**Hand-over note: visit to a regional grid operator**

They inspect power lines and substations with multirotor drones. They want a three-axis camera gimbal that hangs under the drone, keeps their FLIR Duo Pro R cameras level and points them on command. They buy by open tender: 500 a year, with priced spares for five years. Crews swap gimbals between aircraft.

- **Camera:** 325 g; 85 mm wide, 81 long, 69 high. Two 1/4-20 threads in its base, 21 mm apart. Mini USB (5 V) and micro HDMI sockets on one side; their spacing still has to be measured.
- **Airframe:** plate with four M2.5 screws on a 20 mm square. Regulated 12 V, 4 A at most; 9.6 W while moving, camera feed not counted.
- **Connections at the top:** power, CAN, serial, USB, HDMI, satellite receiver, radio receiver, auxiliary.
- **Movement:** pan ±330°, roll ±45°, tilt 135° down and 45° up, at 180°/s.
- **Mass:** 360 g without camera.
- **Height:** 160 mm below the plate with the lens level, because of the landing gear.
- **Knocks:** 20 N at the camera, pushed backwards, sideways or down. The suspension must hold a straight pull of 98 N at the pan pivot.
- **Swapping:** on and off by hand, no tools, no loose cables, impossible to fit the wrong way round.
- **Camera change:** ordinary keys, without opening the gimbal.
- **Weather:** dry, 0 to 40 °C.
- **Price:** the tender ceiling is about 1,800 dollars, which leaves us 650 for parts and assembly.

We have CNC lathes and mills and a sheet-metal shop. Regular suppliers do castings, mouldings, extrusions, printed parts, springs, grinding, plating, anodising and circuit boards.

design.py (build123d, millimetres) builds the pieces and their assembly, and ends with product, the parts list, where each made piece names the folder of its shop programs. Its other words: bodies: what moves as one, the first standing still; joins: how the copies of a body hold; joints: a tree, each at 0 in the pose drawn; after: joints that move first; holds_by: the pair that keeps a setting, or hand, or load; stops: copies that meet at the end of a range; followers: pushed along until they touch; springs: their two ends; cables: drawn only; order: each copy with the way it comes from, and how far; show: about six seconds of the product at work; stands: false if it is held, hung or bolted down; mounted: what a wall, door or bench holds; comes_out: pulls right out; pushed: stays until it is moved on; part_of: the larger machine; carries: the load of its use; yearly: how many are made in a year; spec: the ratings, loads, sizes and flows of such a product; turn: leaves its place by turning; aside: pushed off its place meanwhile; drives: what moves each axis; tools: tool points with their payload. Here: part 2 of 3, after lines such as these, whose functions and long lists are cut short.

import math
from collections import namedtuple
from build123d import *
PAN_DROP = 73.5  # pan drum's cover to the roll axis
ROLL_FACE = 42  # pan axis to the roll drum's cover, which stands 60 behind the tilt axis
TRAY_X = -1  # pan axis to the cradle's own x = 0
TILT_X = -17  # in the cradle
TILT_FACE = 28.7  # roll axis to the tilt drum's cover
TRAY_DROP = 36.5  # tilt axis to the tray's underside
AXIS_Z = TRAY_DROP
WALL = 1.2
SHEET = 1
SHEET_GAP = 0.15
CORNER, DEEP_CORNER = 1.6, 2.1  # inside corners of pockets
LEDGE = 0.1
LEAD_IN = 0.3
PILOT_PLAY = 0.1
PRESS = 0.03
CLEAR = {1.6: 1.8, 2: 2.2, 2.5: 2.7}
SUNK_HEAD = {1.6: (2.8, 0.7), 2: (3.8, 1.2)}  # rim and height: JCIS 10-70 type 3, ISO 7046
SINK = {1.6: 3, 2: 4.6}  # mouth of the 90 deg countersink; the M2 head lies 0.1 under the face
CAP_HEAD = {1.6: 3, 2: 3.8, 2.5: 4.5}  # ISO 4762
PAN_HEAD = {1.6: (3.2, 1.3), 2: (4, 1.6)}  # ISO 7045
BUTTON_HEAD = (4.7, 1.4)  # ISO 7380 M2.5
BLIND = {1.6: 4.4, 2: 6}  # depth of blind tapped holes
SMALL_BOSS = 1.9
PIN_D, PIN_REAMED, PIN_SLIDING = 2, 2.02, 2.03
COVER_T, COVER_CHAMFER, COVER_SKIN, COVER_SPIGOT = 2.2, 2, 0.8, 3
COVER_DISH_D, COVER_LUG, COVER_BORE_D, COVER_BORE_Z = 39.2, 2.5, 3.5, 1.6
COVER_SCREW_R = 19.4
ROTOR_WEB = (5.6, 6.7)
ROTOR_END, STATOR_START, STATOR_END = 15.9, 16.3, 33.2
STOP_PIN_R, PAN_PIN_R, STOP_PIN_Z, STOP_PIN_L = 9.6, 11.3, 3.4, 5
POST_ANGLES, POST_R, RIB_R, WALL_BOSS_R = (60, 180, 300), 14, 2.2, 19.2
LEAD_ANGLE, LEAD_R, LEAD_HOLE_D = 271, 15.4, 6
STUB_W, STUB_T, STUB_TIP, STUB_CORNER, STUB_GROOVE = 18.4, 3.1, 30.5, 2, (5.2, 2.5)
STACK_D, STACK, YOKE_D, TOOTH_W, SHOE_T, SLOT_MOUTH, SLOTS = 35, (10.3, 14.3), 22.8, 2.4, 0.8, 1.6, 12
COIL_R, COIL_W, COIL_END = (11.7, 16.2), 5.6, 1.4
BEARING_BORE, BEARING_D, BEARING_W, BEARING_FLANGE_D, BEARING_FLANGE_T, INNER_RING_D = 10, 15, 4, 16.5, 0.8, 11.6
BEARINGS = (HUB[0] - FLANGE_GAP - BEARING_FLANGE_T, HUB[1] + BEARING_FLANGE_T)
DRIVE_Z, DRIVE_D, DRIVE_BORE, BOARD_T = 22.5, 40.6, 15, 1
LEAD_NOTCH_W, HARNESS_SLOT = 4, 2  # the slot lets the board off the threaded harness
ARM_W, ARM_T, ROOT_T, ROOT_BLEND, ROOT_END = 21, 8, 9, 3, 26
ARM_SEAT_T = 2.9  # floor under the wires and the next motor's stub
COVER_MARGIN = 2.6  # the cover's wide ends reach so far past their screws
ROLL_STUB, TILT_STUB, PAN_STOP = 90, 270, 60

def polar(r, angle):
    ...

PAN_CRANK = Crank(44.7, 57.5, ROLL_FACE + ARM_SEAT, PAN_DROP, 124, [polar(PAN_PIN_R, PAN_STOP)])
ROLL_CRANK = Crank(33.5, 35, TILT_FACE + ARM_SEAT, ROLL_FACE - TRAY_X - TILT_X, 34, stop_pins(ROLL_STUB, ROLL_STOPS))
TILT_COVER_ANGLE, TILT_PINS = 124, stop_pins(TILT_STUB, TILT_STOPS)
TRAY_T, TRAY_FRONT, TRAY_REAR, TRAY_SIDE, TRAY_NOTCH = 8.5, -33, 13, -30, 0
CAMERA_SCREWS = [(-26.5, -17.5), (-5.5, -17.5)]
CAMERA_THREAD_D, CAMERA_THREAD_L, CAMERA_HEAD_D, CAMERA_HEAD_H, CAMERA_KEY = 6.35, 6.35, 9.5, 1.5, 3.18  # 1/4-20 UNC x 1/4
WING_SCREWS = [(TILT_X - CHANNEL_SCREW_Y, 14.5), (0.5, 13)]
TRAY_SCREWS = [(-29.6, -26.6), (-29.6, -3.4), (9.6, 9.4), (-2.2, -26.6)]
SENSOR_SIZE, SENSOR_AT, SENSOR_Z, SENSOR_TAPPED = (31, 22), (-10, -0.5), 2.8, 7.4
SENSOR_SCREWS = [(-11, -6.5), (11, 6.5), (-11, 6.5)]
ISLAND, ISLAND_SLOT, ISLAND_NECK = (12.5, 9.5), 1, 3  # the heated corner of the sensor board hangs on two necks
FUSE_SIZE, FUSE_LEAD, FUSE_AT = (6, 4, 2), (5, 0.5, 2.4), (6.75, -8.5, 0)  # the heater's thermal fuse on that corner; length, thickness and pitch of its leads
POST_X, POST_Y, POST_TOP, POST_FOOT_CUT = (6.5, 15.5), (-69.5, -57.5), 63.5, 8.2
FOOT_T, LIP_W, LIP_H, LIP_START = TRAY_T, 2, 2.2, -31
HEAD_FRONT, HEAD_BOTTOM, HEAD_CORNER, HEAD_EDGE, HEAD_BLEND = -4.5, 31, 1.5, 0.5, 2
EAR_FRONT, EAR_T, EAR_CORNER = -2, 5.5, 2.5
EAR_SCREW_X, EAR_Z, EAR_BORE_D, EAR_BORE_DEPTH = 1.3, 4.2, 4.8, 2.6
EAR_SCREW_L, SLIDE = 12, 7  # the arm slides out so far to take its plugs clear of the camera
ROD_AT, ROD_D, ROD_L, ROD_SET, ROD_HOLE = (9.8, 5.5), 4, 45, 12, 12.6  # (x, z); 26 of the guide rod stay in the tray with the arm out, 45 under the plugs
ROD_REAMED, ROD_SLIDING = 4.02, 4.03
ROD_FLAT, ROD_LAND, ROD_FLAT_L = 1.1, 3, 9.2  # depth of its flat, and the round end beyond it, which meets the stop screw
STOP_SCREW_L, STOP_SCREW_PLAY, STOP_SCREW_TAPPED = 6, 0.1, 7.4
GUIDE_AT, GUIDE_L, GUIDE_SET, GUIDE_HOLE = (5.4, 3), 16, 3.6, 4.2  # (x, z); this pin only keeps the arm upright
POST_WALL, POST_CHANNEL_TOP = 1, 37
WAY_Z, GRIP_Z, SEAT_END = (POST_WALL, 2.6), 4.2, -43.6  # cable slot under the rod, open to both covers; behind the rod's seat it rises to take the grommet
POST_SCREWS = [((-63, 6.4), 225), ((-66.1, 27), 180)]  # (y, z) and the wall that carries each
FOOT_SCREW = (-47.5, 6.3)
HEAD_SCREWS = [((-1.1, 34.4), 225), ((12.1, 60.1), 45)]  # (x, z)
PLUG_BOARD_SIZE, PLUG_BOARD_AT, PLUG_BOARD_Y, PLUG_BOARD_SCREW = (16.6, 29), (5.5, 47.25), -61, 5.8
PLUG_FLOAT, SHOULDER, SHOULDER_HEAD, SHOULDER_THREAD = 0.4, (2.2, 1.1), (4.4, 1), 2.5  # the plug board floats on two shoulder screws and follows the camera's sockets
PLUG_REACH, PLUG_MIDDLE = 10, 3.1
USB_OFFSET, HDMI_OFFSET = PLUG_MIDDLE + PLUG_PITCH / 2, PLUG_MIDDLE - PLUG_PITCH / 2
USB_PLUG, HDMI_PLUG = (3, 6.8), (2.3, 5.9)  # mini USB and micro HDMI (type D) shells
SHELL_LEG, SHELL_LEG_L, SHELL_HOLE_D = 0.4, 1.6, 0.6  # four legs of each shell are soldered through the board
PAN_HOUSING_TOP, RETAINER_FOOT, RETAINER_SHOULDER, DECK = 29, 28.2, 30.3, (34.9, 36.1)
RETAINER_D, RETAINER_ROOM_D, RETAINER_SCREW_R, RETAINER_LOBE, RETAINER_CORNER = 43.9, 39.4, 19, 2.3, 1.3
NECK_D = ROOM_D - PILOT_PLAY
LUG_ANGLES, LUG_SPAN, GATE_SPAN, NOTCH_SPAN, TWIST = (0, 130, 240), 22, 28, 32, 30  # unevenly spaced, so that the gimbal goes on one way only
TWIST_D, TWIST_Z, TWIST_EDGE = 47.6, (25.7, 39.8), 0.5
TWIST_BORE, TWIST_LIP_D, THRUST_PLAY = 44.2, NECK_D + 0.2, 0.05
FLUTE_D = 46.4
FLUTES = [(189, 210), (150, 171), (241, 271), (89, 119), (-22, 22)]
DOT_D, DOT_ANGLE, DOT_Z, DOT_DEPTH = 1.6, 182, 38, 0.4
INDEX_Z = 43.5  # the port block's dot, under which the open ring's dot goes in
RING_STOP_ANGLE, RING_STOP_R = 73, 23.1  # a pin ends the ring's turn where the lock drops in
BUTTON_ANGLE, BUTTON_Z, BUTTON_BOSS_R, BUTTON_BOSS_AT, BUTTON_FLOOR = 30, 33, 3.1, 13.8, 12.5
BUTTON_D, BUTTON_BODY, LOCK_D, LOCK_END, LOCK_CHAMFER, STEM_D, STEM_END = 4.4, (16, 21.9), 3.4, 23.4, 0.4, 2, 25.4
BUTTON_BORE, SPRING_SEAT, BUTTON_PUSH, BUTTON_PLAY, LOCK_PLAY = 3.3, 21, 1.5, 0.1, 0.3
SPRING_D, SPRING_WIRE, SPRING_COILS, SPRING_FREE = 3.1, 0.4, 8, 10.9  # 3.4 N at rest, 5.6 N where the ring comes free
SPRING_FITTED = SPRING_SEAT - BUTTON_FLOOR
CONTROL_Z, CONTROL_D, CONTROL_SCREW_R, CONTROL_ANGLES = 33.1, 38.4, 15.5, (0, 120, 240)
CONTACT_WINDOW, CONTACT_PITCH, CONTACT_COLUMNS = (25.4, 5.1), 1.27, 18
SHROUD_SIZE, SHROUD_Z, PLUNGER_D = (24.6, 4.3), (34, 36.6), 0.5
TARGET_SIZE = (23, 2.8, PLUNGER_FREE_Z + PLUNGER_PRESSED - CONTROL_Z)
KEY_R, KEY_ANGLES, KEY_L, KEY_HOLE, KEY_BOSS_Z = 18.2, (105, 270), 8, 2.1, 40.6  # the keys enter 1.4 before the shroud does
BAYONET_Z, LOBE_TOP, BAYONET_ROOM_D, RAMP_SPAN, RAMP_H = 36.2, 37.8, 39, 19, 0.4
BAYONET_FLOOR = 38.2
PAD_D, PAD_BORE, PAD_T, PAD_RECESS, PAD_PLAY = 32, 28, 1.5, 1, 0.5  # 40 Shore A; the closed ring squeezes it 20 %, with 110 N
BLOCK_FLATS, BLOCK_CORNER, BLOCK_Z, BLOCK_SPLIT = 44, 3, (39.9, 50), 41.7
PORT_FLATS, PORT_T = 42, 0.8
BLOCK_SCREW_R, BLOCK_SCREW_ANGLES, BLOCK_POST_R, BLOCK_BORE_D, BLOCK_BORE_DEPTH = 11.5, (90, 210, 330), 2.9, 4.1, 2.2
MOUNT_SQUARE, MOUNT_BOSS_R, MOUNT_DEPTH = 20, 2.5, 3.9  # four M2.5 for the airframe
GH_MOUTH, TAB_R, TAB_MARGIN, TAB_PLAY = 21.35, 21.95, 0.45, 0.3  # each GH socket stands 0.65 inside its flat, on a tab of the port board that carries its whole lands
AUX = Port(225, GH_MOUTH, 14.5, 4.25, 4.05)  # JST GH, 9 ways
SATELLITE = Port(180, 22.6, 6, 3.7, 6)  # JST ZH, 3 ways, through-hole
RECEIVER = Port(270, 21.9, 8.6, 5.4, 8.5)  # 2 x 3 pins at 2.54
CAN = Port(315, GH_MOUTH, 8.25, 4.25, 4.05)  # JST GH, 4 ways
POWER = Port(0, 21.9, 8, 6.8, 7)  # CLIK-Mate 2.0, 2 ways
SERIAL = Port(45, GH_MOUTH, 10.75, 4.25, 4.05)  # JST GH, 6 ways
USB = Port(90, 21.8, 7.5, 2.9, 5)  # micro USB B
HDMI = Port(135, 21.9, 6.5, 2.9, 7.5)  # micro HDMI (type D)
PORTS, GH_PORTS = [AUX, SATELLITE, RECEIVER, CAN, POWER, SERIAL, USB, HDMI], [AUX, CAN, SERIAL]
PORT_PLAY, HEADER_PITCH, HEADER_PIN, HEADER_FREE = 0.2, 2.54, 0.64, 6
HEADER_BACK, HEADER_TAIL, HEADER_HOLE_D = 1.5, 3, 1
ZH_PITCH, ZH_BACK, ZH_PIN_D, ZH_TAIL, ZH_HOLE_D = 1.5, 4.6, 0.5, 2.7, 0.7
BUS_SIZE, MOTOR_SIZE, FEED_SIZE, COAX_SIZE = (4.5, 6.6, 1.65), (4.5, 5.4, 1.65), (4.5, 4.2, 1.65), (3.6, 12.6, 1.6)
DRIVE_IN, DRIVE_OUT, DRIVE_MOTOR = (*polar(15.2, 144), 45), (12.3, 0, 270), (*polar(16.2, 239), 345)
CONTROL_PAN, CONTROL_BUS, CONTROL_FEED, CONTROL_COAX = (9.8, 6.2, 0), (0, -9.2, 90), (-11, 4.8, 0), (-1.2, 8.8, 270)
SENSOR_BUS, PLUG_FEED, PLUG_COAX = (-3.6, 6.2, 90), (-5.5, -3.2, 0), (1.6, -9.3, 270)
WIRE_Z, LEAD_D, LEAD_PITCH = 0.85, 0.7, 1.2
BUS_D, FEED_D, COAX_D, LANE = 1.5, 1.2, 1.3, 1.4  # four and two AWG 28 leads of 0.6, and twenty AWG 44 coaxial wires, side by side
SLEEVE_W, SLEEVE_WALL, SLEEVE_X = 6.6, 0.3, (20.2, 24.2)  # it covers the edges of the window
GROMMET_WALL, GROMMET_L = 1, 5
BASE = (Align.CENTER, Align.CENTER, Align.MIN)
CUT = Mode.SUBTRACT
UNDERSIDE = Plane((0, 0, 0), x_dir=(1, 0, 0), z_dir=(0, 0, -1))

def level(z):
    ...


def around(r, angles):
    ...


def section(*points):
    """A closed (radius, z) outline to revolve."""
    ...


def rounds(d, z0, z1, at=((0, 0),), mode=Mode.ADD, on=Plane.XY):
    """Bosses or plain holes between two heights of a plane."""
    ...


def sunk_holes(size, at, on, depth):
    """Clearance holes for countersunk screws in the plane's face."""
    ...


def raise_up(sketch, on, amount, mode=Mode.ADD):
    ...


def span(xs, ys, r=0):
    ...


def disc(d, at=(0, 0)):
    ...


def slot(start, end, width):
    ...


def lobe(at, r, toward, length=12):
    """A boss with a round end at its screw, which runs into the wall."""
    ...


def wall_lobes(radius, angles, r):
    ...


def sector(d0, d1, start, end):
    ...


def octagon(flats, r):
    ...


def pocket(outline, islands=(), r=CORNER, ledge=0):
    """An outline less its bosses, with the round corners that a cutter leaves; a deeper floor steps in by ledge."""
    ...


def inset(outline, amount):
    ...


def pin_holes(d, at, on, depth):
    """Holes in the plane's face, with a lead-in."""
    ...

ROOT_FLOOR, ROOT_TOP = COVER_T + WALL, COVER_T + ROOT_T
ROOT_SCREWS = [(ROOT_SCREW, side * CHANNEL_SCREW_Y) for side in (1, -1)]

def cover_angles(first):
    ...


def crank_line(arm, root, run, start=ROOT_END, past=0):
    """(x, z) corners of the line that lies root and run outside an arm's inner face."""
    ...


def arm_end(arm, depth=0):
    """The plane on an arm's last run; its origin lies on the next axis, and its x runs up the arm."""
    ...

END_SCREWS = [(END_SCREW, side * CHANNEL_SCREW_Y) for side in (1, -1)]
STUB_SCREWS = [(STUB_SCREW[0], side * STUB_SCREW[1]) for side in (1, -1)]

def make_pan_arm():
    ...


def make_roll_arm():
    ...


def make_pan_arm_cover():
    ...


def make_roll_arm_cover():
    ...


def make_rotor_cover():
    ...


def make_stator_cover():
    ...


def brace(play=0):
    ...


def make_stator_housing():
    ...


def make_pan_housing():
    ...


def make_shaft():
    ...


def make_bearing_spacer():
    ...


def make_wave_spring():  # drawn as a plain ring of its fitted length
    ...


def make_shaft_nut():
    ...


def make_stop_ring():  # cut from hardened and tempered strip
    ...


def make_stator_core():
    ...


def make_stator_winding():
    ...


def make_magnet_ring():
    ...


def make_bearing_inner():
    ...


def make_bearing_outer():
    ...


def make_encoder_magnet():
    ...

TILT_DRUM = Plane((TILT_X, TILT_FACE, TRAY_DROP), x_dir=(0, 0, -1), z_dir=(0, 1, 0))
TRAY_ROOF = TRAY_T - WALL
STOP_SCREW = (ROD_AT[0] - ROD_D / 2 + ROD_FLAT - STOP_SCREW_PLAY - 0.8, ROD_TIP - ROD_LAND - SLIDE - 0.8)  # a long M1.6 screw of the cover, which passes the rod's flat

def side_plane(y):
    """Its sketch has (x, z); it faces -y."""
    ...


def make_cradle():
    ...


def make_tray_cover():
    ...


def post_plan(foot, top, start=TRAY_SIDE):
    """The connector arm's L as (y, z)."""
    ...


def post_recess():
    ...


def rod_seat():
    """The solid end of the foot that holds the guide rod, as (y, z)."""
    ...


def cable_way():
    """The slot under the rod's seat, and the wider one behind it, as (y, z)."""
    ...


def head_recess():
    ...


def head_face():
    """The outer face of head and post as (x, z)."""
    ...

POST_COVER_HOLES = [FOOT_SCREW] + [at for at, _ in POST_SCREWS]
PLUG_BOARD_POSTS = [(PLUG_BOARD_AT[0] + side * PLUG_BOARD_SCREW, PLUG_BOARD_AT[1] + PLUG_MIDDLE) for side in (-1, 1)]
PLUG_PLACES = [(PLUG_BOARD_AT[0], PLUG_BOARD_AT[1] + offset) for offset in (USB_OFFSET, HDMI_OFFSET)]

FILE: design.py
def make_connector_arm():
    rear, inner, end = Plane.YZ.offset(POST_X[1]), side_plane(POST_Y[1]), side_plane(TRAY_SIDE)
    cover_bosses = [lobe(at, SMALL_BOSS, wall) for at, wall in HEAD_SCREWS]
    board_bosses = [lobe(at, SMALL_BOSS, wall) for at, wall in zip(PLUG_BOARD_POSTS, (180, 0))]
    post_bosses = [lobe(at, SMALL_BOSS, wall) for at, wall in POST_SCREWS] + [span((FOOT_SCREW[0] - COVER_MARGIN, TRAY_SIDE + 9), (GRIP_Z, 2 * FOOT_T), SMALL_BOSS), rod_seat()]
    board_seat = POST_Y[1] - PLUG_BOARD_Y + BOARD_T
    with BuildPart() as arm:
        raise_up(head_face(), inner, POST_Y[1] - POST_Y[0])
        chamfer(arm.edges().group_by(Axis.Y)[0], HEAD_EDGE)
        raise_up(post_plan(FOOT_T, POST_TOP), rear, HEAD_FRONT - POST_X[1], Mode.INTERSECT)
        foot = span((POST_Y[1], TRAY_SIDE), (0, HEAD_BOTTOM))
        raise_up(post_plan(FOOT_T, POST_TOP) & foot, rear, POST_X[0] - POST_X[1])
        raise_up(post_plan(FOOT_T + LIP_H, POST_TOP, LIP_START) & foot, rear, -LIP_W)
        with BuildSketch() as ear:
            add(span((EAR_FRONT, POST_X[0]), (0, FOOT_T)))
            fillet(ear.vertices().group_by(Axis.X)[0], EAR_CORNER)
        raise_up(ear.sketch, end, EAR_T)
        raise_up(post_recess(), rear, -SHEET, CUT)
        for channel in (pocket(post_recess(), post_bosses, CORNER - 0.05), cable_way()):
            raise_up(channel, rear, POST_X[0] + POST_WALL - POST_X[1], CUT)
        rounds(1.6, -SHEET - BLIND[1.6], -SHEET, POST_COVER_HOLES, CUT, rear)
        raise_up(head_recess(), inner, SHEET, CUT)
        raise_up(pocket(head_recess(), cover_bosses, DEEP_CORNER), inner, board_seat, CUT)
        raise_up(pocket(head_recess(), cover_bosses + board_bosses, DEEP_CORNER), inner, POST_Y[1] - POST_Y[0] - WALL, CUT)
        rounds(1.6, SHEET, SHEET + BLIND[1.6], [at for at, _ in HEAD_SCREWS], CUT, inner)
        rounds(1.6, board_seat, board_seat + BLIND[1.6], PLUG_BOARD_POSTS, CUT, inner)
        rounds(CLEAR[2.5], 0, EAR_T, [(EAR_SCREW_X, EAR_Z)], CUT, end)
        rounds(EAR_BORE_D, EAR_T - EAR_BORE_DEPTH, EAR_T, [(EAR_SCREW_X, EAR_Z)], CUT, end)
        rounds(PIN_REAMED, 0, GUIDE_HOLE, [GUIDE_AT], CUT, end)
        rounds(ROD_REAMED, 0, ROD_HOLE, [ROD_AT], CUT, end)
    return arm.part


ROD_PROFILE = [(ROD_D / 2 - LEAD_IN, 0), (ROD_D / 2, LEAD_IN), (ROD_D / 2, ROD_L - LEAD_IN), (ROD_D / 2 - LEAD_IN, ROD_L)]


def make_guide_rod():  # cut from hardened and ground shaft, h6; z starts at the end that runs in the tray
    with BuildPart() as rod:
        revolve(section((0, 0), *ROD_PROFILE, (0, ROD_L)), Axis.Z)
        raise_up(span((-ROD_D, ROD_FLAT - ROD_D / 2), (-ROD_D, ROD_D)), level(ROD_LAND), ROD_FLAT_L, CUT)
    return rod.part


def post_cover_plan():
    return inset(post_recess(), SHEET_GAP) & span((POST_Y[0], TRAY_SIDE - SHEET_GAP), (0, POST_TOP))


def make_post_cover():
    with BuildPart() as cover:
        extrude(post_cover_plan(), SHEET)
        sunk_holes(1.6, POST_COVER_HOLES, level(SHEET), SHEET)
    return cover.part


def head_cover_plan():
    with BuildSketch() as plan:
        add(inset(head_recess(), SHEET_GAP))
        for at, size in zip(PLUG_PLACES, (USB_PLUG, HDMI_PLUG)):
            with Locations(at):
                RectangleRounded(*[side + 2 * (PLUG_FLOAT + PILOT_PLAY) for side in size], 0.5, mode=CUT)
    return plan.sketch


def make_head_cover():
    with BuildPart() as cover:
        extrude(head_cover_plan(), SHEET)
        sunk_holes(1.6, [(x, -z) for (x, z), _ in HEAD_SCREWS], UNDERSIDE, SHEET)
    return cover.part


# ---- Quick release

TWIST_GROOVE = (RETAINER_SHOULDER - THRUST_PLAY, LOBE_TOP + THRUST_PLAY)
TWIST_LIP_Z = PAN_HOUSING_TOP + PILOT_PLAY
BLOCK_SCREWS = around(BLOCK_SCREW_R, BLOCK_SCREW_ANGLES)
MOUNT_HOLES = [(x * MOUNT_SQUARE / 2, y * MOUNT_SQUARE / 2) for x, y in ((1, 1), (-1, 1), (-1, -1), (1, -1))]
PORT_Z0 = BLOCK_SPLIT - PORT_T


def radial(angle, z):
    """The plane through the pan axis that faces along angle; its y is up."""
    return Plane((0, 0, z), x_dir=(*polar(1, angle + 90), 0), z_dir=(*polar(1, angle), 0))


def gap_plan(d0, d1, start, end, r=CORNER):
    """A gap between ribs or lobes, open toward d1, with round corners at d0."""
    with BuildSketch() as plan:
        add(sector(min(d0, d1), max(d0, d1), start, end))
        fillet([v for v in plan.vertices() if abs(math.hypot(v.X, v.Y) - d0 / 2) < 0.01 and min(math.dist((v.X, v.Y), p) for p in around(d0 / 2, (start, end))) < 0.01], r)
    return plan.sketch


def contact_window():
    return span((-CONTACT_WINDOW[0] / 2, CONTACT_WINDOW[0] / 2), (-CONTACT_WINDOW[1] / 2, CONTACT_WINDOW[1] / 2), CORNER)


def port_tab(port, play=0, end=TAB_R):
    half = port.width / 2 + TAB_MARGIN + play
    return Rot(Z=port.angle) * span((PORT_FLATS / 2 - 2, end), (-half, half))


SLOT_HALF = TWIST_BORE / 2 * math.sin(math.radians(TWIST / 2))
SLOT_W, SLOT_FLOOR = STEM_D + LOCK_PLAY, 17.5
RING_SLOTS = [(BUTTON_ANGLE + TWIST / 2, (-SLOT_HALF, SLOT_HALF + 0.5)), (RING_STOP_ANGLE, (0.1, RING_STOP_R * math.sin(math.radians(TWIST))))]  # for the button's stem and the stop pin
GATES = [(angle - TWIST - GATE_SPAN / 2, angle - TWIST + GATE_SPAN / 2) for angle in LUG_ANGLES]  # through which the open ring's lugs pass the bayonet plate
INDEX_PLANE = radial(HDMI.angle, INDEX_Z).offset(BLOCK_FLATS / 2)
INDEX_AT = (BLOCK_FLATS / 2 * math.tan(math.radians(DOT_ANGLE - TWIST - HDMI.angle)), 0)


def make_twist_ring():
    """Its lugs and lip slide, greased, on the hard-anodised bayonet plate and retainer."""
    bore, lip, outside = TWIST_BORE / 2, TWIST_LIP_D / 2, TWIST_D / 2
    with BuildPart() as ring:
        revolve(section((bore + LEAD_IN, TWIST_Z[0]), (outside - TWIST_EDGE, TWIST_Z[0]), (outside, TWIST_Z[0] + TWIST_EDGE), (outside, TWIST_Z[1] - TWIST_EDGE),
                        (outside - TWIST_EDGE, TWIST_Z[1]), (lip, TWIST_Z[1]), (lip, TWIST_GROOVE[1]), (bore, TWIST_GROOVE[1]), (bore, TWIST_GROOVE[0]),
                        (lip, TWIST_GROOVE[0]), (lip, TWIST_LIP_Z), (bore, TWIST_LIP_Z), (bore, TWIST_Z[0] + LEAD_IN)), Axis.Z)
        for start, end in FLUTES:
            raise_up(gap_plan(FLUTE_D, TWIST_D + 8, start - 1, end + 1, DEEP_CORNER), level(TWIST_Z[0]), TWIST_Z[1] - TWIST_Z[0], CUT)
        for angle, following in zip(LUG_ANGLES, (*LUG_ANGLES[1:], 360)):
            raise_up(gap_plan(TWIST_BORE, TWIST_BORE - 10, angle + LUG_SPAN / 2, following - LUG_SPAN / 2), level(TWIST_GROOVE[1]), TWIST_Z[1] - TWIST_GROOVE[1], CUT)
        rounds(DOT_D, outside - DOT_DEPTH, outside, mode=CUT, on=radial(DOT_ANGLE, DOT_Z))
        rounds(LOCK_D + LOCK_PLAY, lip, outside, mode=CUT, on=radial(BUTTON_ANGLE, BUTTON_Z))
        for angle, (start, end) in RING_SLOTS:
            with BuildSketch(radial(angle, BUTTON_Z).offset(SLOT_FLOOR)):
                with Locations(((start + end) / 2, 0)):
                    SlotCenterToCenter(end - start, SLOT_W)
            extrude(amount=outside, mode=CUT)
    return ring.part


def make_ring_retainer():
    screw_lobes = wall_lobes(RETAINER_SCREW_R, POST_ANGLES, RETAINER_LOBE)
    button_boss = wall_lobes(BUTTON_BOSS_AT, [BUTTON_ANGLE], BUTTON_BOSS_R)
    board_lobes = wall_lobes(CONTROL_SCREW_R, CONTROL_ANGLES, SMALL_BOSS)
    with BuildPart() as retainer:
        rounds(NECK_D, RETAINER_FOOT, RETAINER_SHOULDER)
        chamfer(retainer.edges().group_by(Axis.Z)[0], LEAD_IN)
        rounds(RETAINER_D, RETAINER_SHOULDER, DECK[1])
        for angle in LUG_ANGLES:
            raise_up(gap_plan(NECK_D, NECK_D + 10, angle - NOTCH_SPAN / 2, angle + NOTCH_SPAN / 2), level(RETAINER_SHOULDER), DECK[1] - RETAINER_SHOULDER, CUT)
        for top, islands, ledge in ((BUTTON_Z - BUTTON_BOSS_R, screw_lobes, 0), (CONTROL_Z, screw_lobes + button_boss, 0), (DECK[0], screw_lobes + button_boss + board_lobes, LEDGE)):
            raise_up(pocket(disc(RETAINER_ROOM_D - 2 * ledge), islands, RETAINER_CORNER), level(RETAINER_FOOT), top - RETAINER_FOOT, CUT)
        raise_up(contact_window(), level(DECK[0]), WALL, CUT)
        sunk_holes(2, around(RETAINER_SCREW_R, POST_ANGLES), level(DECK[1]), DECK[1] - RETAINER_FOOT)
        rounds(1.6, CONTROL_Z, DECK[1], around(CONTROL_SCREW_R, CONTROL_ANGLES), CUT)
        pin_holes(KEY_HOLE, around(KEY_R, KEY_ANGLES), level(DECK[1]), WALL)
        rounds(PIN_D, RING_STOP_R - STOP_PIN_L, RETAINER_D / 2, mode=CUT, on=radial(RING_STOP_ANGLE, BUTTON_Z))
        rounds(BUTTON_D + BUTTON_PLAY, BUTTON_FLOOR, RETAINER_D / 2, mode=CUT, on=radial(BUTTON_ANGLE, BUTTON_Z))
    return retainer.part


BUTTON_PROFILE = [(STEM_D / 2 - 0.2, STEM_END), (STEM_D / 2, STEM_END - 0.2), (STEM_D / 2, LOCK_END), (LOCK_D / 2 - LOCK_CHAMFER, LOCK_END), (LOCK_D / 2, LOCK_END - LOCK_CHAMFER),
                  (LOCK_D / 2, BUTTON_BODY[1]), (BUTTON_D / 2, BUTTON_BODY[1]), (BUTTON_D / 2, BUTTON_BODY[0])]


def make_lock_button():  # z is the distance from the pan axis
    drill_point = SPRING_SEAT + BUTTON_BORE / 2 * math.tan(math.radians(20))
    with BuildPart() as button:
        revolve(section((0, STEM_END), *BUTTON_PROFILE, (BUTTON_BORE / 2, BUTTON_BODY[0]), (BUTTON_BORE / 2, SPRING_SEAT), (0, drill_point)), Axis.Z)
    return button.part


def make_lock_spring():
    with BuildPart() as spring:
        rounds(SPRING_D, 0, SPRING_FITTED)
        rounds(SPRING_D - 2 * SPRING_WIRE, 0, SPRING_FITTED, mode=CUT)
    return spring.part


def ramp(angle):
    """The lead-in on the bayonet lobe that begins at angle, up which the ring's lug climbs."""
    run = RETAINER_D / 2 * math.radians(RAMP_SPAN)
    with BuildPart() as wedge:
        with BuildSketch(radial(angle + RAMP_SPAN, LOBE_TOP).offset(NECK_D / 2 - 3)):
            Polygon((0, 0), (-2 * run, 0), (-2 * run, -2 * RAMP_H), align=None)
        extrude(amount=6)
        rounds(NECK_D, BAYONET_Z, LOBE_TOP, mode=CUT)
    return wedge.part


def make_bayonet_plate():
    posts = [disc(2 * RIB_R, at) for at in BLOCK_SCREWS]
    with BuildPart() as plate:
        rounds(RETAINER_D, BAYONET_Z, LOBE_TOP)
        chamfer(plate.edges().group_by(Axis.Z)[0], LEAD_IN)
        rounds(NECK_D, LOBE_TOP, BLOCK_Z[0])
        raise_up(octagon(BLOCK_FLATS, BLOCK_CORNER), level(BLOCK_Z[0]), BLOCK_SPLIT - BLOCK_Z[0])
        for start, end in GATES:
            raise_up(gap_plan(NECK_D, NECK_D + 10, start, end), level(BAYONET_Z), LOBE_TOP - BAYONET_Z, CUT)
            add(ramp(end), mode=CUT)
        raise_up(octagon(PORT_FLATS + 2 * PILOT_PLAY, BLOCK_CORNER - 0.9), level(PORT_Z0), PORT_T, CUT)
        for port in GH_PORTS:
            raise_up(port_tab(port, TAB_PLAY, BLOCK_FLATS / 2 + 1), level(PORT_Z0), PORT_T, CUT)
        rounds(BAYONET_ROOM_D, KEY_BOSS_Z, PORT_Z0, mode=CUT)
        raise_up(pocket(disc(BAYONET_ROOM_D), wall_lobes(KEY_R, KEY_ANGLES, RIB_R)), level(BAYONET_FLOOR), KEY_BOSS_Z - BAYONET_FLOOR, CUT)
        for post in posts:
            raise_up(post, level(BAYONET_FLOOR), PORT_Z0 - BAYONET_FLOOR)
        raise_up(disc(PAD_D + 2 * PAD_PLAY) - disc(PAD_BORE - 2 * PAD_PLAY), level(BAYONET_Z), PAD_RECESS, CUT)
        raise_up(contact_window(), level(BAYONET_Z), BAYONET_FLOOR - BAYONET_Z, CUT)
        rounds(2, BAYONET_Z, PORT_Z0, BLOCK_SCREWS, CUT)
        rounds(PIN_REAMED, BAYONET_Z, KEY_BOSS_Z, around(KEY_R, KEY_ANGLES), CUT)
    return plate.part


def make_release_pad():
    with BuildPart() as pad:
        extrude(disc(PAD_D) - disc(PAD_BORE), PAD_T)
    return pad.part


def port_window(port):
    return Rot(Z=port.angle) * span((BLOCK_FLATS / 2 - 4, BLOCK_FLATS / 2 + 4), (-port.width / 2 - PORT_PLAY, port.width / 2 + PORT_PLAY))


def make_port_block():
    roof = BLOCK_Z[1] - WALL
    with BuildPart() as block:
        raise_up(octagon(BLOCK_FLATS, BLOCK_CORNER), level(BLOCK_SPLIT), BLOCK_Z[1] - BLOCK_SPLIT)
        raise_up(octagon(BLOCK_FLATS - 2 * WALL, BLOCK_CORNER - WALL), level(BLOCK_SPLIT), roof - BLOCK_SPLIT, CUT)
        for port in PORTS:
            raise_up(port_window(port), level(BLOCK_SPLIT), port.height + PORT_PLAY, CUT)
        rounds(2 * BLOCK_POST_R, BLOCK_SPLIT, roof, BLOCK_SCREWS)
        with BuildSketch(level(BLOCK_Z[1] - MOUNT_DEPTH)):
            with Locations(*MOUNT_HOLES):
                Circle(MOUNT_BOSS_R)
            with Locations(*BLOCK_SCREWS):
                Circle(BLOCK_POST_R)
        extrude(amount=MOUNT_DEPTH - WALL)
        rounds(2.5, BLOCK_Z[1] - MOUNT_DEPTH, BLOCK_Z[1], MOUNT_HOLES, CUT)
        rounds(CLEAR[2], BLOCK_SPLIT, BLOCK_Z[1], BLOCK_SCREWS, CUT)
        rounds(BLOCK_BORE_D, BLOCK_Z[1] - BLOCK_BORE_DEPTH, BLOCK_Z[1], BLOCK_SCREWS, CUT)
        rounds(DOT_D, -DOT_DEPTH, 0, [INDEX_AT], CUT, INDEX_PLANE)
    return block.part


# ---- Circuit boards, bare


def drive_plan():
    notches = wall_lobes(WALL_BOSS_R, POST_ANGLES, RIB_R + 0.5) + wall_lobes(LEAD_R, [LEAD_ANGLE], LEAD_NOTCH_W / 2)
    slot = Rot(Z=LEAD_ANGLE) * span((0, LEAD_R), (-HARNESS_SLOT / 2, HARNESS_SLOT / 2))
    return pocket(disc(DRIVE_D), [*notches, brace(0.5), slot, disc(DRIVE_BORE)], 1)


def control_plan():
    notches = wall_lobes(RETAINER_SCREW_R, POST_ANGLES, RETAINER_LOBE + 0.5) + wall_lobes(BUTTON_BOSS_AT, [-BUTTON_ANGLE], BUTTON_BOSS_R + 0.4)
    return pocket(disc(CONTROL_D), notches + wall_lobes(KEY_R, [-angle for angle in (*KEY_ANGLES, RING_STOP_ANGLE)], PIN_D / 2 + 0.4), 1)


def centred(size, r=1):
    return span((-size[0] / 2, size[0] / 2), (-size[1] / 2, size[1] / 2), r)


def plug_board_plan():
    notches = [lobe((x - PLUG_BOARD_AT[0], z - PLUG_BOARD_AT[1]), SMALL_BOSS + PLUG_FLOAT + PILOT_PLAY, wall) for (x, z), wall in HEAD_SCREWS]
    return pocket(centred(PLUG_BOARD_SIZE, 0), notches)


def port_board_plan():
    with BuildSketch() as plan:
        add(octagon(PORT_FLATS, BLOCK_CORNER - 1))
        for port in GH_PORTS:
            add(port_tab(port))
        offset(amount=0.5)
        offset(amount=-0.5)
    return plan.sketch


ISLAND_CORNER = (SENSOR_SIZE[0] / 2 - ISLAND[0] - ISLAND_SLOT / 2, ISLAND[1] + ISLAND_SLOT / 2 - SENSOR_SIZE[1] / 2)  # where the island's two slots meet
ISLAND_AT = ((SENSOR_SIZE[0] - ISLAND[0]) / 2, (ISLAND[1] - SENSOR_SIZE[1]) / 2)  # its middle; the necks lie in line with it

def sensor_plan():
    (x, y), (neck_x, neck_y), half = ISLAND_CORNER, ISLAND_AT, (ISLAND_NECK + ISLAND_SLOT) / 2
    runs = [((x, -SENSOR_SIZE[1]), (x, neck_y - half)), ((x, neck_y + half), (x, y)), ((x, y), (neck_x - half, y)), ((neck_x + half, y), (SENSOR_SIZE[0], y))]
    return centred(SENSOR_SIZE) - [slot(*run, ISLAND_SLOT) for run in runs]


def shell_legs(size, offset=0):
    return [(i * size[0] / 4, offset + j * (size[1] - SHELL_LEG) / 2) for i in (-1, 1) for j in (-1, 1)]


PLUG_BOARD_HOLES, PLUG_HOLE_D = [(side * PLUG_BOARD_SCREW, PLUG_MIDDLE) for side in (-1, 1)], SHOULDER[0] + 2 * PLUG_FLOAT
HEADER_TAILS = [(-HEADER_FREE - HEADER_BACK - row * HEADER_PITCH, k * HEADER_PITCH) for row in (1, 2) for k in (-1, 0, 1)]
ZH_TAILS = [(-ZH_BACK, k * ZH_PITCH) for k in (-1, 0, 1)]


def port_plane(port):
    return Plane((*polar(port.mouth, port.angle), 0), x_dir=(*polar(1, port.angle), 0), z_dir=(0, 0, 1))


def board(plan, holes, d, thickness=BOARD_T):
    with BuildPart() as part:
        extrude(plan, thickness)
        rounds(d, 0, thickness, holes, CUT)
    return part.part


def make_drive_board():
    return board(drive_plan(), around(POST_R, POST_ANGLES), CLEAR[2])


def make_controller():  # hangs with its parts down
    return board(control_plan(), around(CONTROL_SCREW_R, CONTROL_ANGLES), CLEAR[1.6])


def make_port_board():
    with BuildPart() as part:
        add(board(port_board_plan(), BLOCK_SCREWS, CLEAR[2], PORT_T))
        rounds(HEADER_HOLE_D, 0, PORT_T, HEADER_TAILS, CUT, port_plane(RECEIVER))
        rounds(ZH_HOLE_D, 0, PORT_T, ZH_TAILS, CUT, port_plane(SATELLITE))
    return part.part


def make_sensor_board():
    return board(sensor_plan(), SENSOR_SCREWS, CLEAR[1.6])


def make_plug_board():
    with BuildPart() as part:
        add(board(plug_board_plan(), PLUG_BOARD_HOLES, PLUG_HOLE_D))
        rounds(SHELL_HOLE_D, 0, BOARD_T, shell_legs(USB_PLUG, USB_OFFSET) + shell_legs(HDMI_PLUG, HDMI_OFFSET), CUT)
    return part.part


# ---- Bought connectors and fasteners


def socket(port, rim, floor, roof, latch=0):
    """A side-entry socket with its mouth at x = 0 and a row of contacts in it."""
    inside = (-port.width / 2 + rim, port.width / 2 - rim)
    with BuildPart() as body:
        Box(port.depth, port.width, port.height, align=(Align.MAX, Align.CENTER, Align.MIN))
        raise_up(span(inside, (floor, port.height - roof)), Plane.YZ, 1 - port.depth, CUT)
        raise_up(span((inside[0] + 0.8, inside[1] - 0.8), (floor + 0.6, floor + 1)), Plane.YZ.offset(-1), 1 - port.depth)
        if latch:
            raise_up(span((-latch / 2, latch / 2), (port.height - 1.3, port.height - 0.6)), Plane.YZ, 1 - port.depth, CUT)
    return body.part


def gh_socket(port):
    return socket(port, 1.2, 0.6, 1.7, port.width / 2)


def make_satellite_socket():
    with BuildPart() as body:
        add(socket(SATELLITE, 0.6, 0.7, 0.8))
        for side in (1, -1):
            raise_up(span((side * (SATELLITE.width / 2 - 0.6), side * SATELLITE.width), (1.4, 2.2)), Plane.YZ, -3, CUT)
        rounds(ZH_PIN_D, -ZH_TAIL, 0, ZH_TAILS)
    return body.part


def make_header_body():
    with BuildPart() as body:
        with Locations((-HEADER_FREE, 0)):
            Box(HEADER_PITCH, 3 * HEADER_PITCH, 2 * HEADER_PITCH, align=(Align.MAX, Align.CENTER, Align.MIN))
        with BuildSketch(Plane.YZ):
            with Locations((0, HEADER_PITCH)):
                with GridLocations(HEADER_PITCH, HEADER_PITCH, 3, 2):
                    Rectangle(HEADER_PIN - PRESS, HEADER_PIN - PRESS)
        extrude(amount=-HEADER_FREE - HEADER_PITCH, mode=CUT)
    return body.part


def make_header_pins():
    with BuildPart() as pins:
        for row, (back, _) in enumerate(HEADER_TAILS[::3]):
            z = (row + 0.5) * HEADER_PITCH
            with BuildSketch(*[Plane.XZ.offset(k * HEADER_PITCH) for k in (-1, 0, 1)]):
                add(span((back - HEADER_PIN / 2, 0), (z - HEADER_PIN / 2, z + HEADER_PIN / 2)))
                add(span((back - HEADER_PIN / 2, back + HEADER_PIN / 2), (-HEADER_TAIL, z)))
            extrude(amount=HEADER_PIN / 2, both=True)
    return pins.part


def make_contact_block():  # its spring pins are drawn pressed in
    target_top = CONTROL_Z + TARGET_SIZE[2]
    with BuildPart() as block:
        raise_up(centred(SHROUD_SIZE, 1.2), level(SHROUD_Z[0]), PORT_Z0 - SHROUD_Z[0])
        raise_up(centred([side + 2 * PORT_PLAY for side in TARGET_SIZE], 0), level(SHROUD_Z[0]), SHROUD_Z[1] - SHROUD_Z[0], CUT)
        with Locations((0, 0, target_top)):
            with GridLocations(CONTACT_PITCH, CONTACT_PITCH, CONTACT_COLUMNS, 2):
                Cylinder(PLUNGER_D / 2, SHROUD_Z[1] - target_top, align=BASE)
    return block.part


def make_contact_target():
    with BuildPart() as target:
        Box(*TARGET_SIZE, align=BASE)
        chamfer(target.edges().group_by(Axis.Z)[-1], 0.2)
    return target.part


def make_heater_fuse():  # lies flat, with both leads soldered to the board by hand
    length, thick, pitch = FUSE_LEAD
    with BuildPart() as fuse:
        Box(*FUSE_SIZE, align=BASE)
        for side in (1, -1):
            raise_up(span((0, FUSE_SIZE[0] / 2 + length), ((side * pitch - thick) / 2, (side * pitch + thick) / 2)), Plane.XY, thick)
    return fuse.part


def wire_connector(size):  # socket with its plug pressed in from above; the wires leave toward +x
    with BuildPart() as pair:
        Box(*size, align=BASE)
        with Locations((0.5, 0, size[2])):
            Box(size[0] - 1.6, size[1] - 1.6, 0.4, mode=CUT)
    return pair.part


def camera_plug(size):
    with BuildPart() as plug:
        extrude(span((-size[0] / 2, size[0] / 2), (-size[1] / 2, size[1] / 2), 0.6), -PLUG_REACH)
        chamfer(plug.edges().group_by(Axis.Z)[0], 0.2)
        raise_up(span((-size[0] / 4, size[0] / 4), (-size[1] / 2 + 0.7, size[1] / 2 - 0.7)), level(-PLUG_REACH), 4, CUT)
        rounds(SHELL_LEG, 0, SHELL_LEG_L, shell_legs(size))
    return plug.part


def make_cable_sleeve():  # flattened in the window between drum and arm
    height = ROTOR_WEB[0] - ROOT_FLOOR
    with BuildPart() as sleeve:
        with BuildSketch(Plane.YZ.offset(SLEEVE_X[0])):
            with Locations((0, ROOT_FLOOR + height / 2)):
                SlotOverall(SLEEVE_W, height)
                SlotOverall(SLEEVE_W - 2 * SLEEVE_WALL, height - 2 * SLEEVE_WALL, mode=CUT)
        extrude(amount=SLEEVE_X[1] - SLEEVE_X[0])
    return sleeve.part


WAY_X = (POST_X[0] + POST_WALL, POST_X[1] - SHEET)
IN_GROMMET = (WAY_Z[0] + GRIP_Z) / 2


def make_grommet():  # flattened in the arm's slot, where it grips the cables, and bedded in silicone
    width, height = WAY_X[1] - WAY_X[0], GRIP_Z - WAY_Z[0]
    with BuildPart() as grommet:
        with BuildSketch():
            SlotOverall(width, height + 0.1)
            SlotOverall(width - 2 * GROMMET_WALL, height - 2 * GROMMET_WALL, mode=CUT)
        extrude(amount=GROMMET_L)
    return grommet.part


def key_socket(flats, top, depth):
    with BuildSketch(level(top)) as hexagon:
        RegularPolygon(flats / 2, 6, major_radius=False)
    extrude(hexagon.sketch, -depth, mode=CUT)


def cross_recess(size, top):
    with Locations((0, 0, top)):
        Box(size, 0.25 * size, 0.8 * size, mode=CUT)
        Box(0.25 * size, size, 0.8 * size, mode=CUT)


def shank(size, length):
    tip = 0.12 * size
    return [(size / 2, tip - length), (size / 2 - tip, -length), (0, -length)]


def cap_screw(size, length):
    with BuildPart() as screw:
        head = CAP_HEAD[size] / 2
        revolve(section((0, size), (head - 0.1, size), (head, size - 0.1), (head, 0), (size / 2, 0), *shank(size, length)), Axis.Z)
        key_socket(2 if size > 2 else 1.5, size, 0.55 * size)
    return screw.part


def sunk_screw(size, length):
    d, height = SUNK_HEAD[size]
    with BuildPart() as screw:
        revolve(section((0, 0), (d / 2, 0), (d / 2, (d - size) / 2 - height), (size / 2, -height), *shank(size, length)), Axis.Z)
        cross_recess(size, 0)
    return screw.part


def button_screw(size, length):
    d, height = BUTTON_HEAD
    with BuildPart() as screw:
        revolve(section((0, height), (0.25 * d, height), (d / 2, 0.3 * height), (d / 2, 0), (size / 2, 0), *shank(size, length)), Axis.Z)
        key_socket(1.5, height, 0.7 * height)
    return screw.part


def make_float_screw():  # its origin lies under the shoulder
    (d, length), (head, height) = SHOULDER, SHOULDER_HEAD
    with BuildPart() as screw:
        revolve(section((0, length + height), (head / 2, length + height), (head / 2, length), (d / 2, length), (d / 2, 0), (0.8, 0), *shank(1.6, SHOULDER_THREAD)), Axis.Z)
        cross_recess(1.6, length + height)
    return screw.part


def pan_screw(size, length):
    d, height = PAN_HEAD[size]
    with BuildPart() as screw:
        revolve(section((0, height), (0.3 * d, height), (d / 2, 0.45 * height), (d / 2, 0), (size / 2, 0), *shank(size, length)), Axis.Z)
        cross_recess(size, height)
    return screw.part


def make_camera_screw():
    with BuildPart() as screw:
        revolve(section((0, CAMERA_HEAD_H), (CAMERA_HEAD_D / 2, CAMERA_HEAD_H), (CAMERA_HEAD_D / 2, 0), (CAMERA_THREAD_D / 2, 0),
                        (CAMERA_THREAD_D / 2, 0.4 - CAMERA_THREAD_L), (CAMERA_THREAD_D / 2 - 0.4, -CAMERA_THREAD_L), (0, -CAMERA_THREAD_L)), Axis.Z)
        key_socket(CAMERA_KEY, CAMERA_HEAD_H, 2.2)
    return screw.part


def dowel(length):
    with BuildPart() as pin:
        rounds(PIN_D, 0, length)
        chamfer(pin.edges().filter_by(GeomType.CIRCLE), 0.2)
    return pin.part


def make_key_pin():
    return dowel(KEY_L)


def make_guide_pin():
    return dowel(GUIDE_L)


def make_stop_pin():
    with BuildPart() as pin:
        add(dowel(STOP_PIN_L))
        rounds(0.6 * PIN_D, 0, STOP_PIN_L, mode=CUT)
        raise_up(span((0, PIN_D), (-0.05, 0.05)), Plane.XY, STOP_PIN_L, CUT)
    return pin.part


# ---- Where the groups stand

FLIP = Rot(X=180)
PAN = Pos(0, 0, AXIS_Z + PAN_DROP)
ROLL = Plane((ROLL_FACE, 0, AXIS_Z), x_dir=(0, 1, 0), z_dir=(1, 0, 0)).location
TRAY = Pos(TRAY_X, 0, AXIS_Z - TRAY_DROP)
TILT = TRAY * TILT_DRUM.location
ROTORS = [PAN, ROLL, TILT]
STATORS = [PAN, ROLL * Rot(Z=ROLL_STUB), TILT * Rot(Z=TILT_STUB)]
CRANKS = [(PAN, PAN_CRANK), (ROLL, ROLL_CRANK)]
ROTOR_COVERS = [f * Rot(Z=a) for f, a in zip(ROTORS, (PAN_CRANK.cover_angle, ROLL_CRANK.cover_angle, TILT_COVER_ANGLE))]
STATOR_COVERS = [f * Pos(0, 0, STATOR_END + COVER_T) * FLIP for f in STATORS[1:]]
BEARING_PLACES = [f * at for f in ROTORS for at in (Pos(0, 0, BEARINGS[0]), Pos(0, 0, BEARINGS[1]) * FLIP)]
DRIVES = [f * Pos(0, 0, DRIVE_Z) for f in STATORS]
CONTROL = PAN * Pos(0, 0, CONTROL_Z) * FLIP
SENSOR = TRAY * Pos(*SENSOR_AT, SENSOR_Z)
PLUG_BOARD = TRAY * side_plane(PLUG_BOARD_Y).location * Pos(*PLUG_BOARD_AT)
BUTTON = PAN * radial(BUTTON_ANGLE, BUTTON_Z).location
POST_REAR = TRAY * Plane.YZ.offset(POST_X[1]).location
HEAD_INNER = TRAY * side_plane(POST_Y[1]).location
EAR = TRAY * side_plane(TRAY_SIDE).location


def on_board(frame, place):
    return frame * Pos(place[0], place[1], BOARD_T) * Rot(Z=place[2])


def in_port(port):
    return PAN * Rot(Z=port.angle) * Pos(port.mouth, 0, BLOCK_SPLIT)


BUS_PLACES = [on_board(CONTROL, CONTROL_PAN), on_board(CONTROL, CONTROL_BUS), *[on_board(f, at) for f in DRIVES for at in (DRIVE_IN, DRIVE_OUT)], on_board(SENSOR, SENSOR_BUS)]
MOTOR_PLACES = [on_board(f, DRIVE_MOTOR) for f in DRIVES]
FEED_PLACES = [on_board(CONTROL, CONTROL_FEED), on_board(PLUG_BOARD, PLUG_FEED)]
RETAINER_SCREW_Z = DECK[1] - (SINK[2] - 2) / 2 + SUNK_HEAD[2][1]
COAX_PLACES = [on_board(CONTROL, CONTROL_COAX), on_board(PLUG_BOARD, PLUG_COAX)]

if __name__ == "__main__":
    shaft, nut, core, winding, magnet_ring = make_shaft(), make_shaft_nut(), make_stator_core(), make_stator_winding(), make_magnet_ring()
    inner_ring, outer_ring, encoder_magnet, drive_board = make_bearing_inner(), make_bearing_outer(), make_encoder_magnet(), make_drive_board()
    stator_housing, rotor_cover, stator_cover, camera_screw = make_stator_housing(), make_rotor_cover(), make_stator_cover(), make_camera_screw()
    drum_screw, cover_screw, stub_screw, drive_screw, board_screw = cap_screw(1.6, 4), sunk_screw(1.6, 4), button_screw(2.5, 6), pan_screw(2, 4), pan_screw(1.6, 3)
    retainer_screw, block_screw, stop_pin, key_pin = sunk_screw(2, 12), cap_screw(2, 10), make_stop_pin(), make_key_pin()
    bus_connector, motor_connector, coax_connector, sleeve = wire_connector(BUS_SIZE), wire_connector(MOTOR_SIZE), wire_connector(COAX_SIZE), make_cable_sleeve()
    spacer, wave_spring, feed_connector, float_screw = make_bearing_spacer(), make_wave_spring(), wire_connector(FEED_SIZE), make_float_screw()
    assembly = Compound(children=[
        PAN * make_port_block(),  # Port block-1
        PAN * make_bayonet_plate(),  # Bayonet plate-1
        PAN * Pos(0, 0, BAYONET_Z + PAD_RECESS - PAD_T) * make_release_pad(),  # Release pad-1
        PAN * Pos(0, 0, PORT_Z0) * make_port_board(),  # Port board-1
        PAN * make_contact_block(),  # Contact block-1
        PAN * Pos(0, 0, CONTROL_Z) * make_contact_target(),  # Contact target-1
        in_port(AUX) * gh_socket(AUX),  # Auxiliary socket-1
        in_port(SATELLITE) * make_satellite_socket(),  # Satellite socket-1
        in_port(RECEIVER) * make_header_body(),  # Header body-1
        in_port(RECEIVER) * make_header_pins(),  # Header pins-1
        in_port(CAN) * gh_socket(CAN),  # CAN socket-1
        in_port(POWER) * socket(POWER, 0.9, 1, 1.8, 3),  # Power socket-1
        in_port(SERIAL) * gh_socket(SERIAL),  # Serial socket-1
        in_port(USB) * socket(USB, 0.3, 0.6, 0.4),  # USB socket-1
        in_port(HDMI) * socket(HDMI, 0.3, 0.3, 0.3),  # HDMI socket-1
        *[PAN * Pos(*at, BLOCK_Z[1] - BLOCK_BORE_DEPTH) * block_screw for at in BLOCK_SCREWS],  # Block screw
        *[PAN * Pos(*at, KEY_BOSS_Z - KEY_L) * key_pin for at in around(KEY_R, KEY_ANGLES)],  # Key pin
        PAN * make_twist_ring(),  # Twist ring-1
        PAN * make_ring_retainer(),  # Ring retainer-1
        *[PAN * Pos(*at, RETAINER_SCREW_Z) * retainer_screw for at in around(RETAINER_SCREW_R, POST_ANGLES)],  # Retainer screw
        BUTTON * make_lock_button(),  # Lock button-1
        BUTTON * Pos(0, 0, BUTTON_FLOOR) * make_lock_spring(),  # Lock spring-1
        CONTROL * make_controller(),  # Controller-1
        PAN * make_pan_housing(),  # Pan housing-1
        *[f * stator_housing for f in STATORS[1:]],  # Stator housing
        PAN * make_pan_arm(),  # Pan arm-1
        ROLL * make_roll_arm(),  # Roll arm-1
        TRAY * make_cradle(),  # Cradle-1
        TRAY * make_connector_arm(),  # Connector arm-1
        PAN * make_pan_arm_cover(),  # Pan arm cover-1
        ROLL * make_roll_arm_cover(),  # Roll arm cover-1
        TRAY * make_tray_cover(),  # Tray cover-1
        POST_REAR * Pos(0, 0, -SHEET) * make_post_cover(),  # Post cover-1
        HEAD_INNER * make_head_cover(),  # Head cover-1
        *[f * rotor_cover for f in ROTOR_COVERS],  # Rotor cover
        *[f * stator_cover for f in STATOR_COVERS],  # Stator cover
        *[f * shaft for f in ROTORS],  # Shaft
        *[f * Pos(0, 0, BEARINGS[1]) * nut for f in ROTORS],  # Shaft nut
        *[f * Pos(0, 0, BEARINGS[0] + BEARING_W) * spacer for f in ROTORS],  # Bearing spacer
        *[f * Pos(0, 0, BEARINGS[0] + BEARING_W) * wave_spring for f in ROTORS],  # Wave spring
        *[f * inner_ring for f in BEARING_PLACES],  # Bearing inner ring
        *[f * outer_ring for f in BEARING_PLACES],  # Bearing outer ring
        *[f * core for f in STATORS],  # Stator core
        *[f * winding for f in STATORS],  # Stator winding
        *[f * magnet_ring for f in ROTORS],  # Magnet ring
        *[f * encoder_magnet for f in ROTORS],  # Encoder magnet
        *[f * Pos(*at, STOP_PIN_Z) * stop_pin for f, pins in zip(ROTORS, (PAN_CRANK.pins, ROLL_CRANK.pins, TILT_PINS)) for at in pins],  # Stop pin
        PAN * radial(RING_STOP_ANGLE, BUTTON_Z).location * Pos(0, 0, RING_STOP_R - STOP_PIN_L) * Rot(Z=90) * stop_pin,  # Stop pin-6
        PAN * Pos(0, 0, ROTOR_WEB[1]) * Rot(Z=PAN_STOP + 180) * make_stop_ring(),  # Stop ring-1
        *[f * drive_board for f in DRIVES],  # Drive board
        SENSOR * make_sensor_board(),  # Sensor board-1
        on_board(SENSOR, FUSE_AT) * make_heater_fuse(),  # Heater fuse-1
        PLUG_BOARD * make_plug_board(),  # Plug board-1
        PLUG_BOARD * Pos(0, USB_OFFSET) * camera_plug(USB_PLUG),  # Camera power plug-1
        PLUG_BOARD * Pos(0, HDMI_OFFSET) * camera_plug(HDMI_PLUG),  # Camera video plug-1
        *[f * bus_connector for f in BUS_PLACES],  # Bus connector
        *[f * motor_connector for f in MOTOR_PLACES],  # Motor connector
        *[f * feed_connector for f in FEED_PLACES],  # Feed connector
        *[f * coax_connector for f in COAX_PLACES],  # Coax connector
        *[f * sleeve for f in ROTORS],  # Cable sleeve
        EAR * Pos(sum(WAY_X) / 2, IN_GROMMET, TRAY_SIDE - SEAT_END + 1) * make_grommet(),  # Grommet-1
        *[TRAY * Pos(*at, TRAY_ROOF) * FLIP * camera_screw for at in CAMERA_SCREWS],  # Camera screw
        EAR * Pos(EAR_SCREW_X, EAR_Z, EAR_T - EAR_BORE_DEPTH) * cap_screw(2.5, EAR_SCREW_L),  # Ear screw-1
        EAR * Pos(*ROD_AT, ROD_SET - ROD_L) * make_guide_rod(),  # Guide rod-1
        EAR * Pos(*GUIDE_AT, GUIDE_SET - GUIDE_L) * make_guide_pin(),  # Guide pin-1
        TRAY * Pos(*STOP_SCREW) * FLIP * sunk_screw(1.6, STOP_SCREW_L),  # Stop screw-1
        *[f * Pos(*at, COVER_BORE_Z) * FLIP * drum_screw for f in ROTOR_COVERS for at in around(COVER_SCREW_R, cover_angles(0))],  # Drum screw
        *[f * Pos(*at, COVER_BORE_Z) * FLIP * drum_screw for f in STATOR_COVERS for at in around(COVER_SCREW_R, POST_ANGLES)],  # Drum screw
        *[f * Pos(*at, STATOR_END) * stub_screw for f in STATORS[1:] for at in STUB_SCREWS],  # Stub screw
        *[f * Pos(*at, BOARD_T) * drive_screw for f in DRIVES for at in around(POST_R, POST_ANGLES)],  # Drive screw
        *[CONTROL * Pos(*at, BOARD_T) * board_screw for at in around(CONTROL_SCREW_R, CONTROL_ANGLES)],  # Board screw
        *[SENSOR * Pos(*at) * FLIP * board_screw for at in SENSOR_SCREWS],  # Board screw
        *[PLUG_BOARD * Pos(*at, BOARD_T) * FLIP * float_screw for at in PLUG_BOARD_HOLES],  # Float screw
        *[f * Pos(*at, ROOT_TOP) * cover_screw for f in ROTORS for at in ROOT_SCREWS],  # Cover screw
        *[f * arm_end(arm, ARM_T).location * Pos(*at) * cover_screw for f, arm in CRANKS for at in END_SCREWS],  # Cover screw
        *[TRAY * Pos(*at) * FLIP * cover_screw for at in TRAY_SCREWS + WING_SCREWS],  # Cover screw
        *[POST_REAR * Pos(*at) * cover_screw for at in POST_COVER_HOLES],  # Cover screw
        *[HEAD_INNER * Pos(*at) * FLIP * cover_screw for at, _ in HEAD_SCREWS],  # Cover screw
    ])

# ---- Wiring: each run is a list of corners, which are rounded to the bundle's bend radius


def spot(frame, x=0, y=0, z=0):
    return (frame * Pos(x, y, z)).position


def way(frame, x=0, y=0, z=1):
    return [round(v, 4) for v in spot(frame, x, y, z) - spot(frame)]


def run(d, finish, corners):
    bend, through = 3.1 * d, []
    points = [p for _, p in corners]
    ways = [(b - a).normalized() for a, b in zip(points, points[1:])]
    stations = [(corners[0][0], points[0], ways[0])]
    for (body, p), a, b in zip(corners[1:], ways, ways[1:]):
        half = math.radians(a.get_angle(b)) / 2
        reach = bend * math.tan(half)
        crown = p + (b - a).normalized() * (bend / math.cos(half) - bend) if half > 0.01 else p
        stations += [(body, p - a * reach, a), (body, crown, (a + b).normalized()), (body, p + b * reach, b)] if half > 0.15 else [(body, crown, (a + b).normalized())]
    stations.append((corners[-1][0], points[-1], ways[-1]))
    for body, p, t in stations:
        if not through or math.dist(p, through[-1][1]) > 0.3:
            through.append([body, [round(v, 2) for v in p], [round(v, 3) for v in t]])
    return {"d": d, "finish": finish, "through": through}


def on(body, frame, *points):
    return [(body, spot(frame, *p)) for p in points]


def out_of(body, connector, size, *reaches):
    """From a connector's mouth straight out."""
    return on(body, connector, *[(size[0] / 2 + reach, 0, WIRE_Z) for reach in (0, *reaches)])


BODIES = ["mount", "pan link", "roll link", "cradle"]
OVER = STATOR_END - 1.7  # height at which the wires come in over the stub
UNDER = 1.85  # height at which they cross the rotor's cable room, and pass under the sensor board
IN_ARM = OVER - STATOR_END + ARM_SEAT_T + STUB_T  # from an arm's inner face
IN_WINDOW, IN_TRAY = (ROOT_FLOOR + ROTOR_WEB[0]) / 2, SENSOR_Z + BOARD_T + WIRE_Z
LOOP_X, LOOP_Y = (-11, 4), -12.5  # the pan rotor's service loop


def through_drum(k, y):
    """Out of the shaft, across the rotor's cable room and through the window; in the pan drum, once round the service loop."""
    loop = [(0, -y), (LOOP_X[0] + y, -y), (LOOP_X[0] + y, LOOP_Y + y), (LOOP_X[1] - y, LOOP_Y + y), (LOOP_X[1] - y, y)] if k == 0 else [(-1, y)]
    return on(BODIES[k + 1], ROTORS[k], (*loop[0], 11), *[(*at, UNDER) for at in loop], (13, y, UNDER), (18.5, y, IN_WINDOW))


def to_next_drum(k, y):
    """From the shaft along the arm, and in over the next motor's stub."""
    frame, arm = CRANKS[k]
    _, knee, elbow, _ = crank_line(arm, IN_WINDOW - COVER_T, IN_ARM)
    return through_drum(k, y) + on(BODIES[k + 1], frame, (knee[0], y, knee[1]), (elbow[0], y, elbow[1])) + on(BODIES[k + 1], STATORS[k + 1], (STUB_TIP, -y, OVER))


def bus_to_drive(k):
    return on(BODIES[k], STATORS[k], (14.5, LANE, OVER), (4.5, 13.5, 28)) + out_of(BODIES[k], BUS_PLACES[2 + 2 * k], BUS_SIZE, 5.5)[::-1]


def bus_from_drive(k):
    plug, top = BUS_PLACES[3 + 2 * k], OVER + 2.2
    return out_of(BODIES[k], plug, BUS_SIZE, 4.7) + on(BODIES[k], plug, (BUS_SIZE[0] / 2 + 4.7, 0, top - DRIVE_Z - BOARD_T)) + on(BODIES[k], STATORS[k], (-1.4, -0.6, top), (-1.4, -0.6, 22))


def down_shaft(k, y):
    return on(BODIES[k], STATORS[k], (1.2, y, OVER), (1.2, y, 22))


def into_pan_shaft(start, x, y):
    return start + on("mount", PAN, (x, y, CONTROL_Z - BOARD_T - WIRE_Z), (x, y, 22))


def in_tray(*points):
    return on("cradle", TRAY, *points)


def down_leg(y):
    return through_drum(2, y) + on("cradle", TILT, (25, y, IN_WINDOW)) + in_tray((TILT_X - y, TILT_FACE + 5.6, IN_TRAY), (TILT_X - y, 21, IN_TRAY))


def in_post(*points):
    return on("connector arm", TRAY, *points)


def to_head(start, y, x):
    """Through all three axes, round a slack corner under the sensor board, under the guide rod and through the grommet."""
    return (start + to_next_drum(0, y) + down_shaft(1, -y) + to_next_drum(1, y) + down_shaft(2, -y) + down_leg(-y)
            + in_tray((TILT_X + y, 13, UNDER), (TILT_X + y, y - 8.6, UNDER), (1 + y / 2, y - 8.6, UNDER), (x, y / 2 - 17.4, UNDER), (x, -26, UNDER))
            + in_post((x, -34, UNDER), (x, -42, UNDER), (x, -45, IN_GROMMET), (x, -51, IN_GROMMET), (x, -59.8, 4.35), (x, -62.8, 16)))


def motor_lead(k, phase):
    start = [middle + aside for middle, aside in zip(polar(LEAD_R + 0.5, LEAD_ANGLE), polar(phase * LEAD_PITCH, DRIVE_MOTOR[2] + 90))]
    pole = MOTOR_PLACES[k] * Pos(0, phase * LEAD_PITCH)
    return on(BODIES[k], STATORS[k], (*start, STACK[1] + COIL_END), (*start, DRIVE_Z + BOARD_T + WIRE_Z)) + out_of(BODIES[k], pole, MOTOR_SIZE)
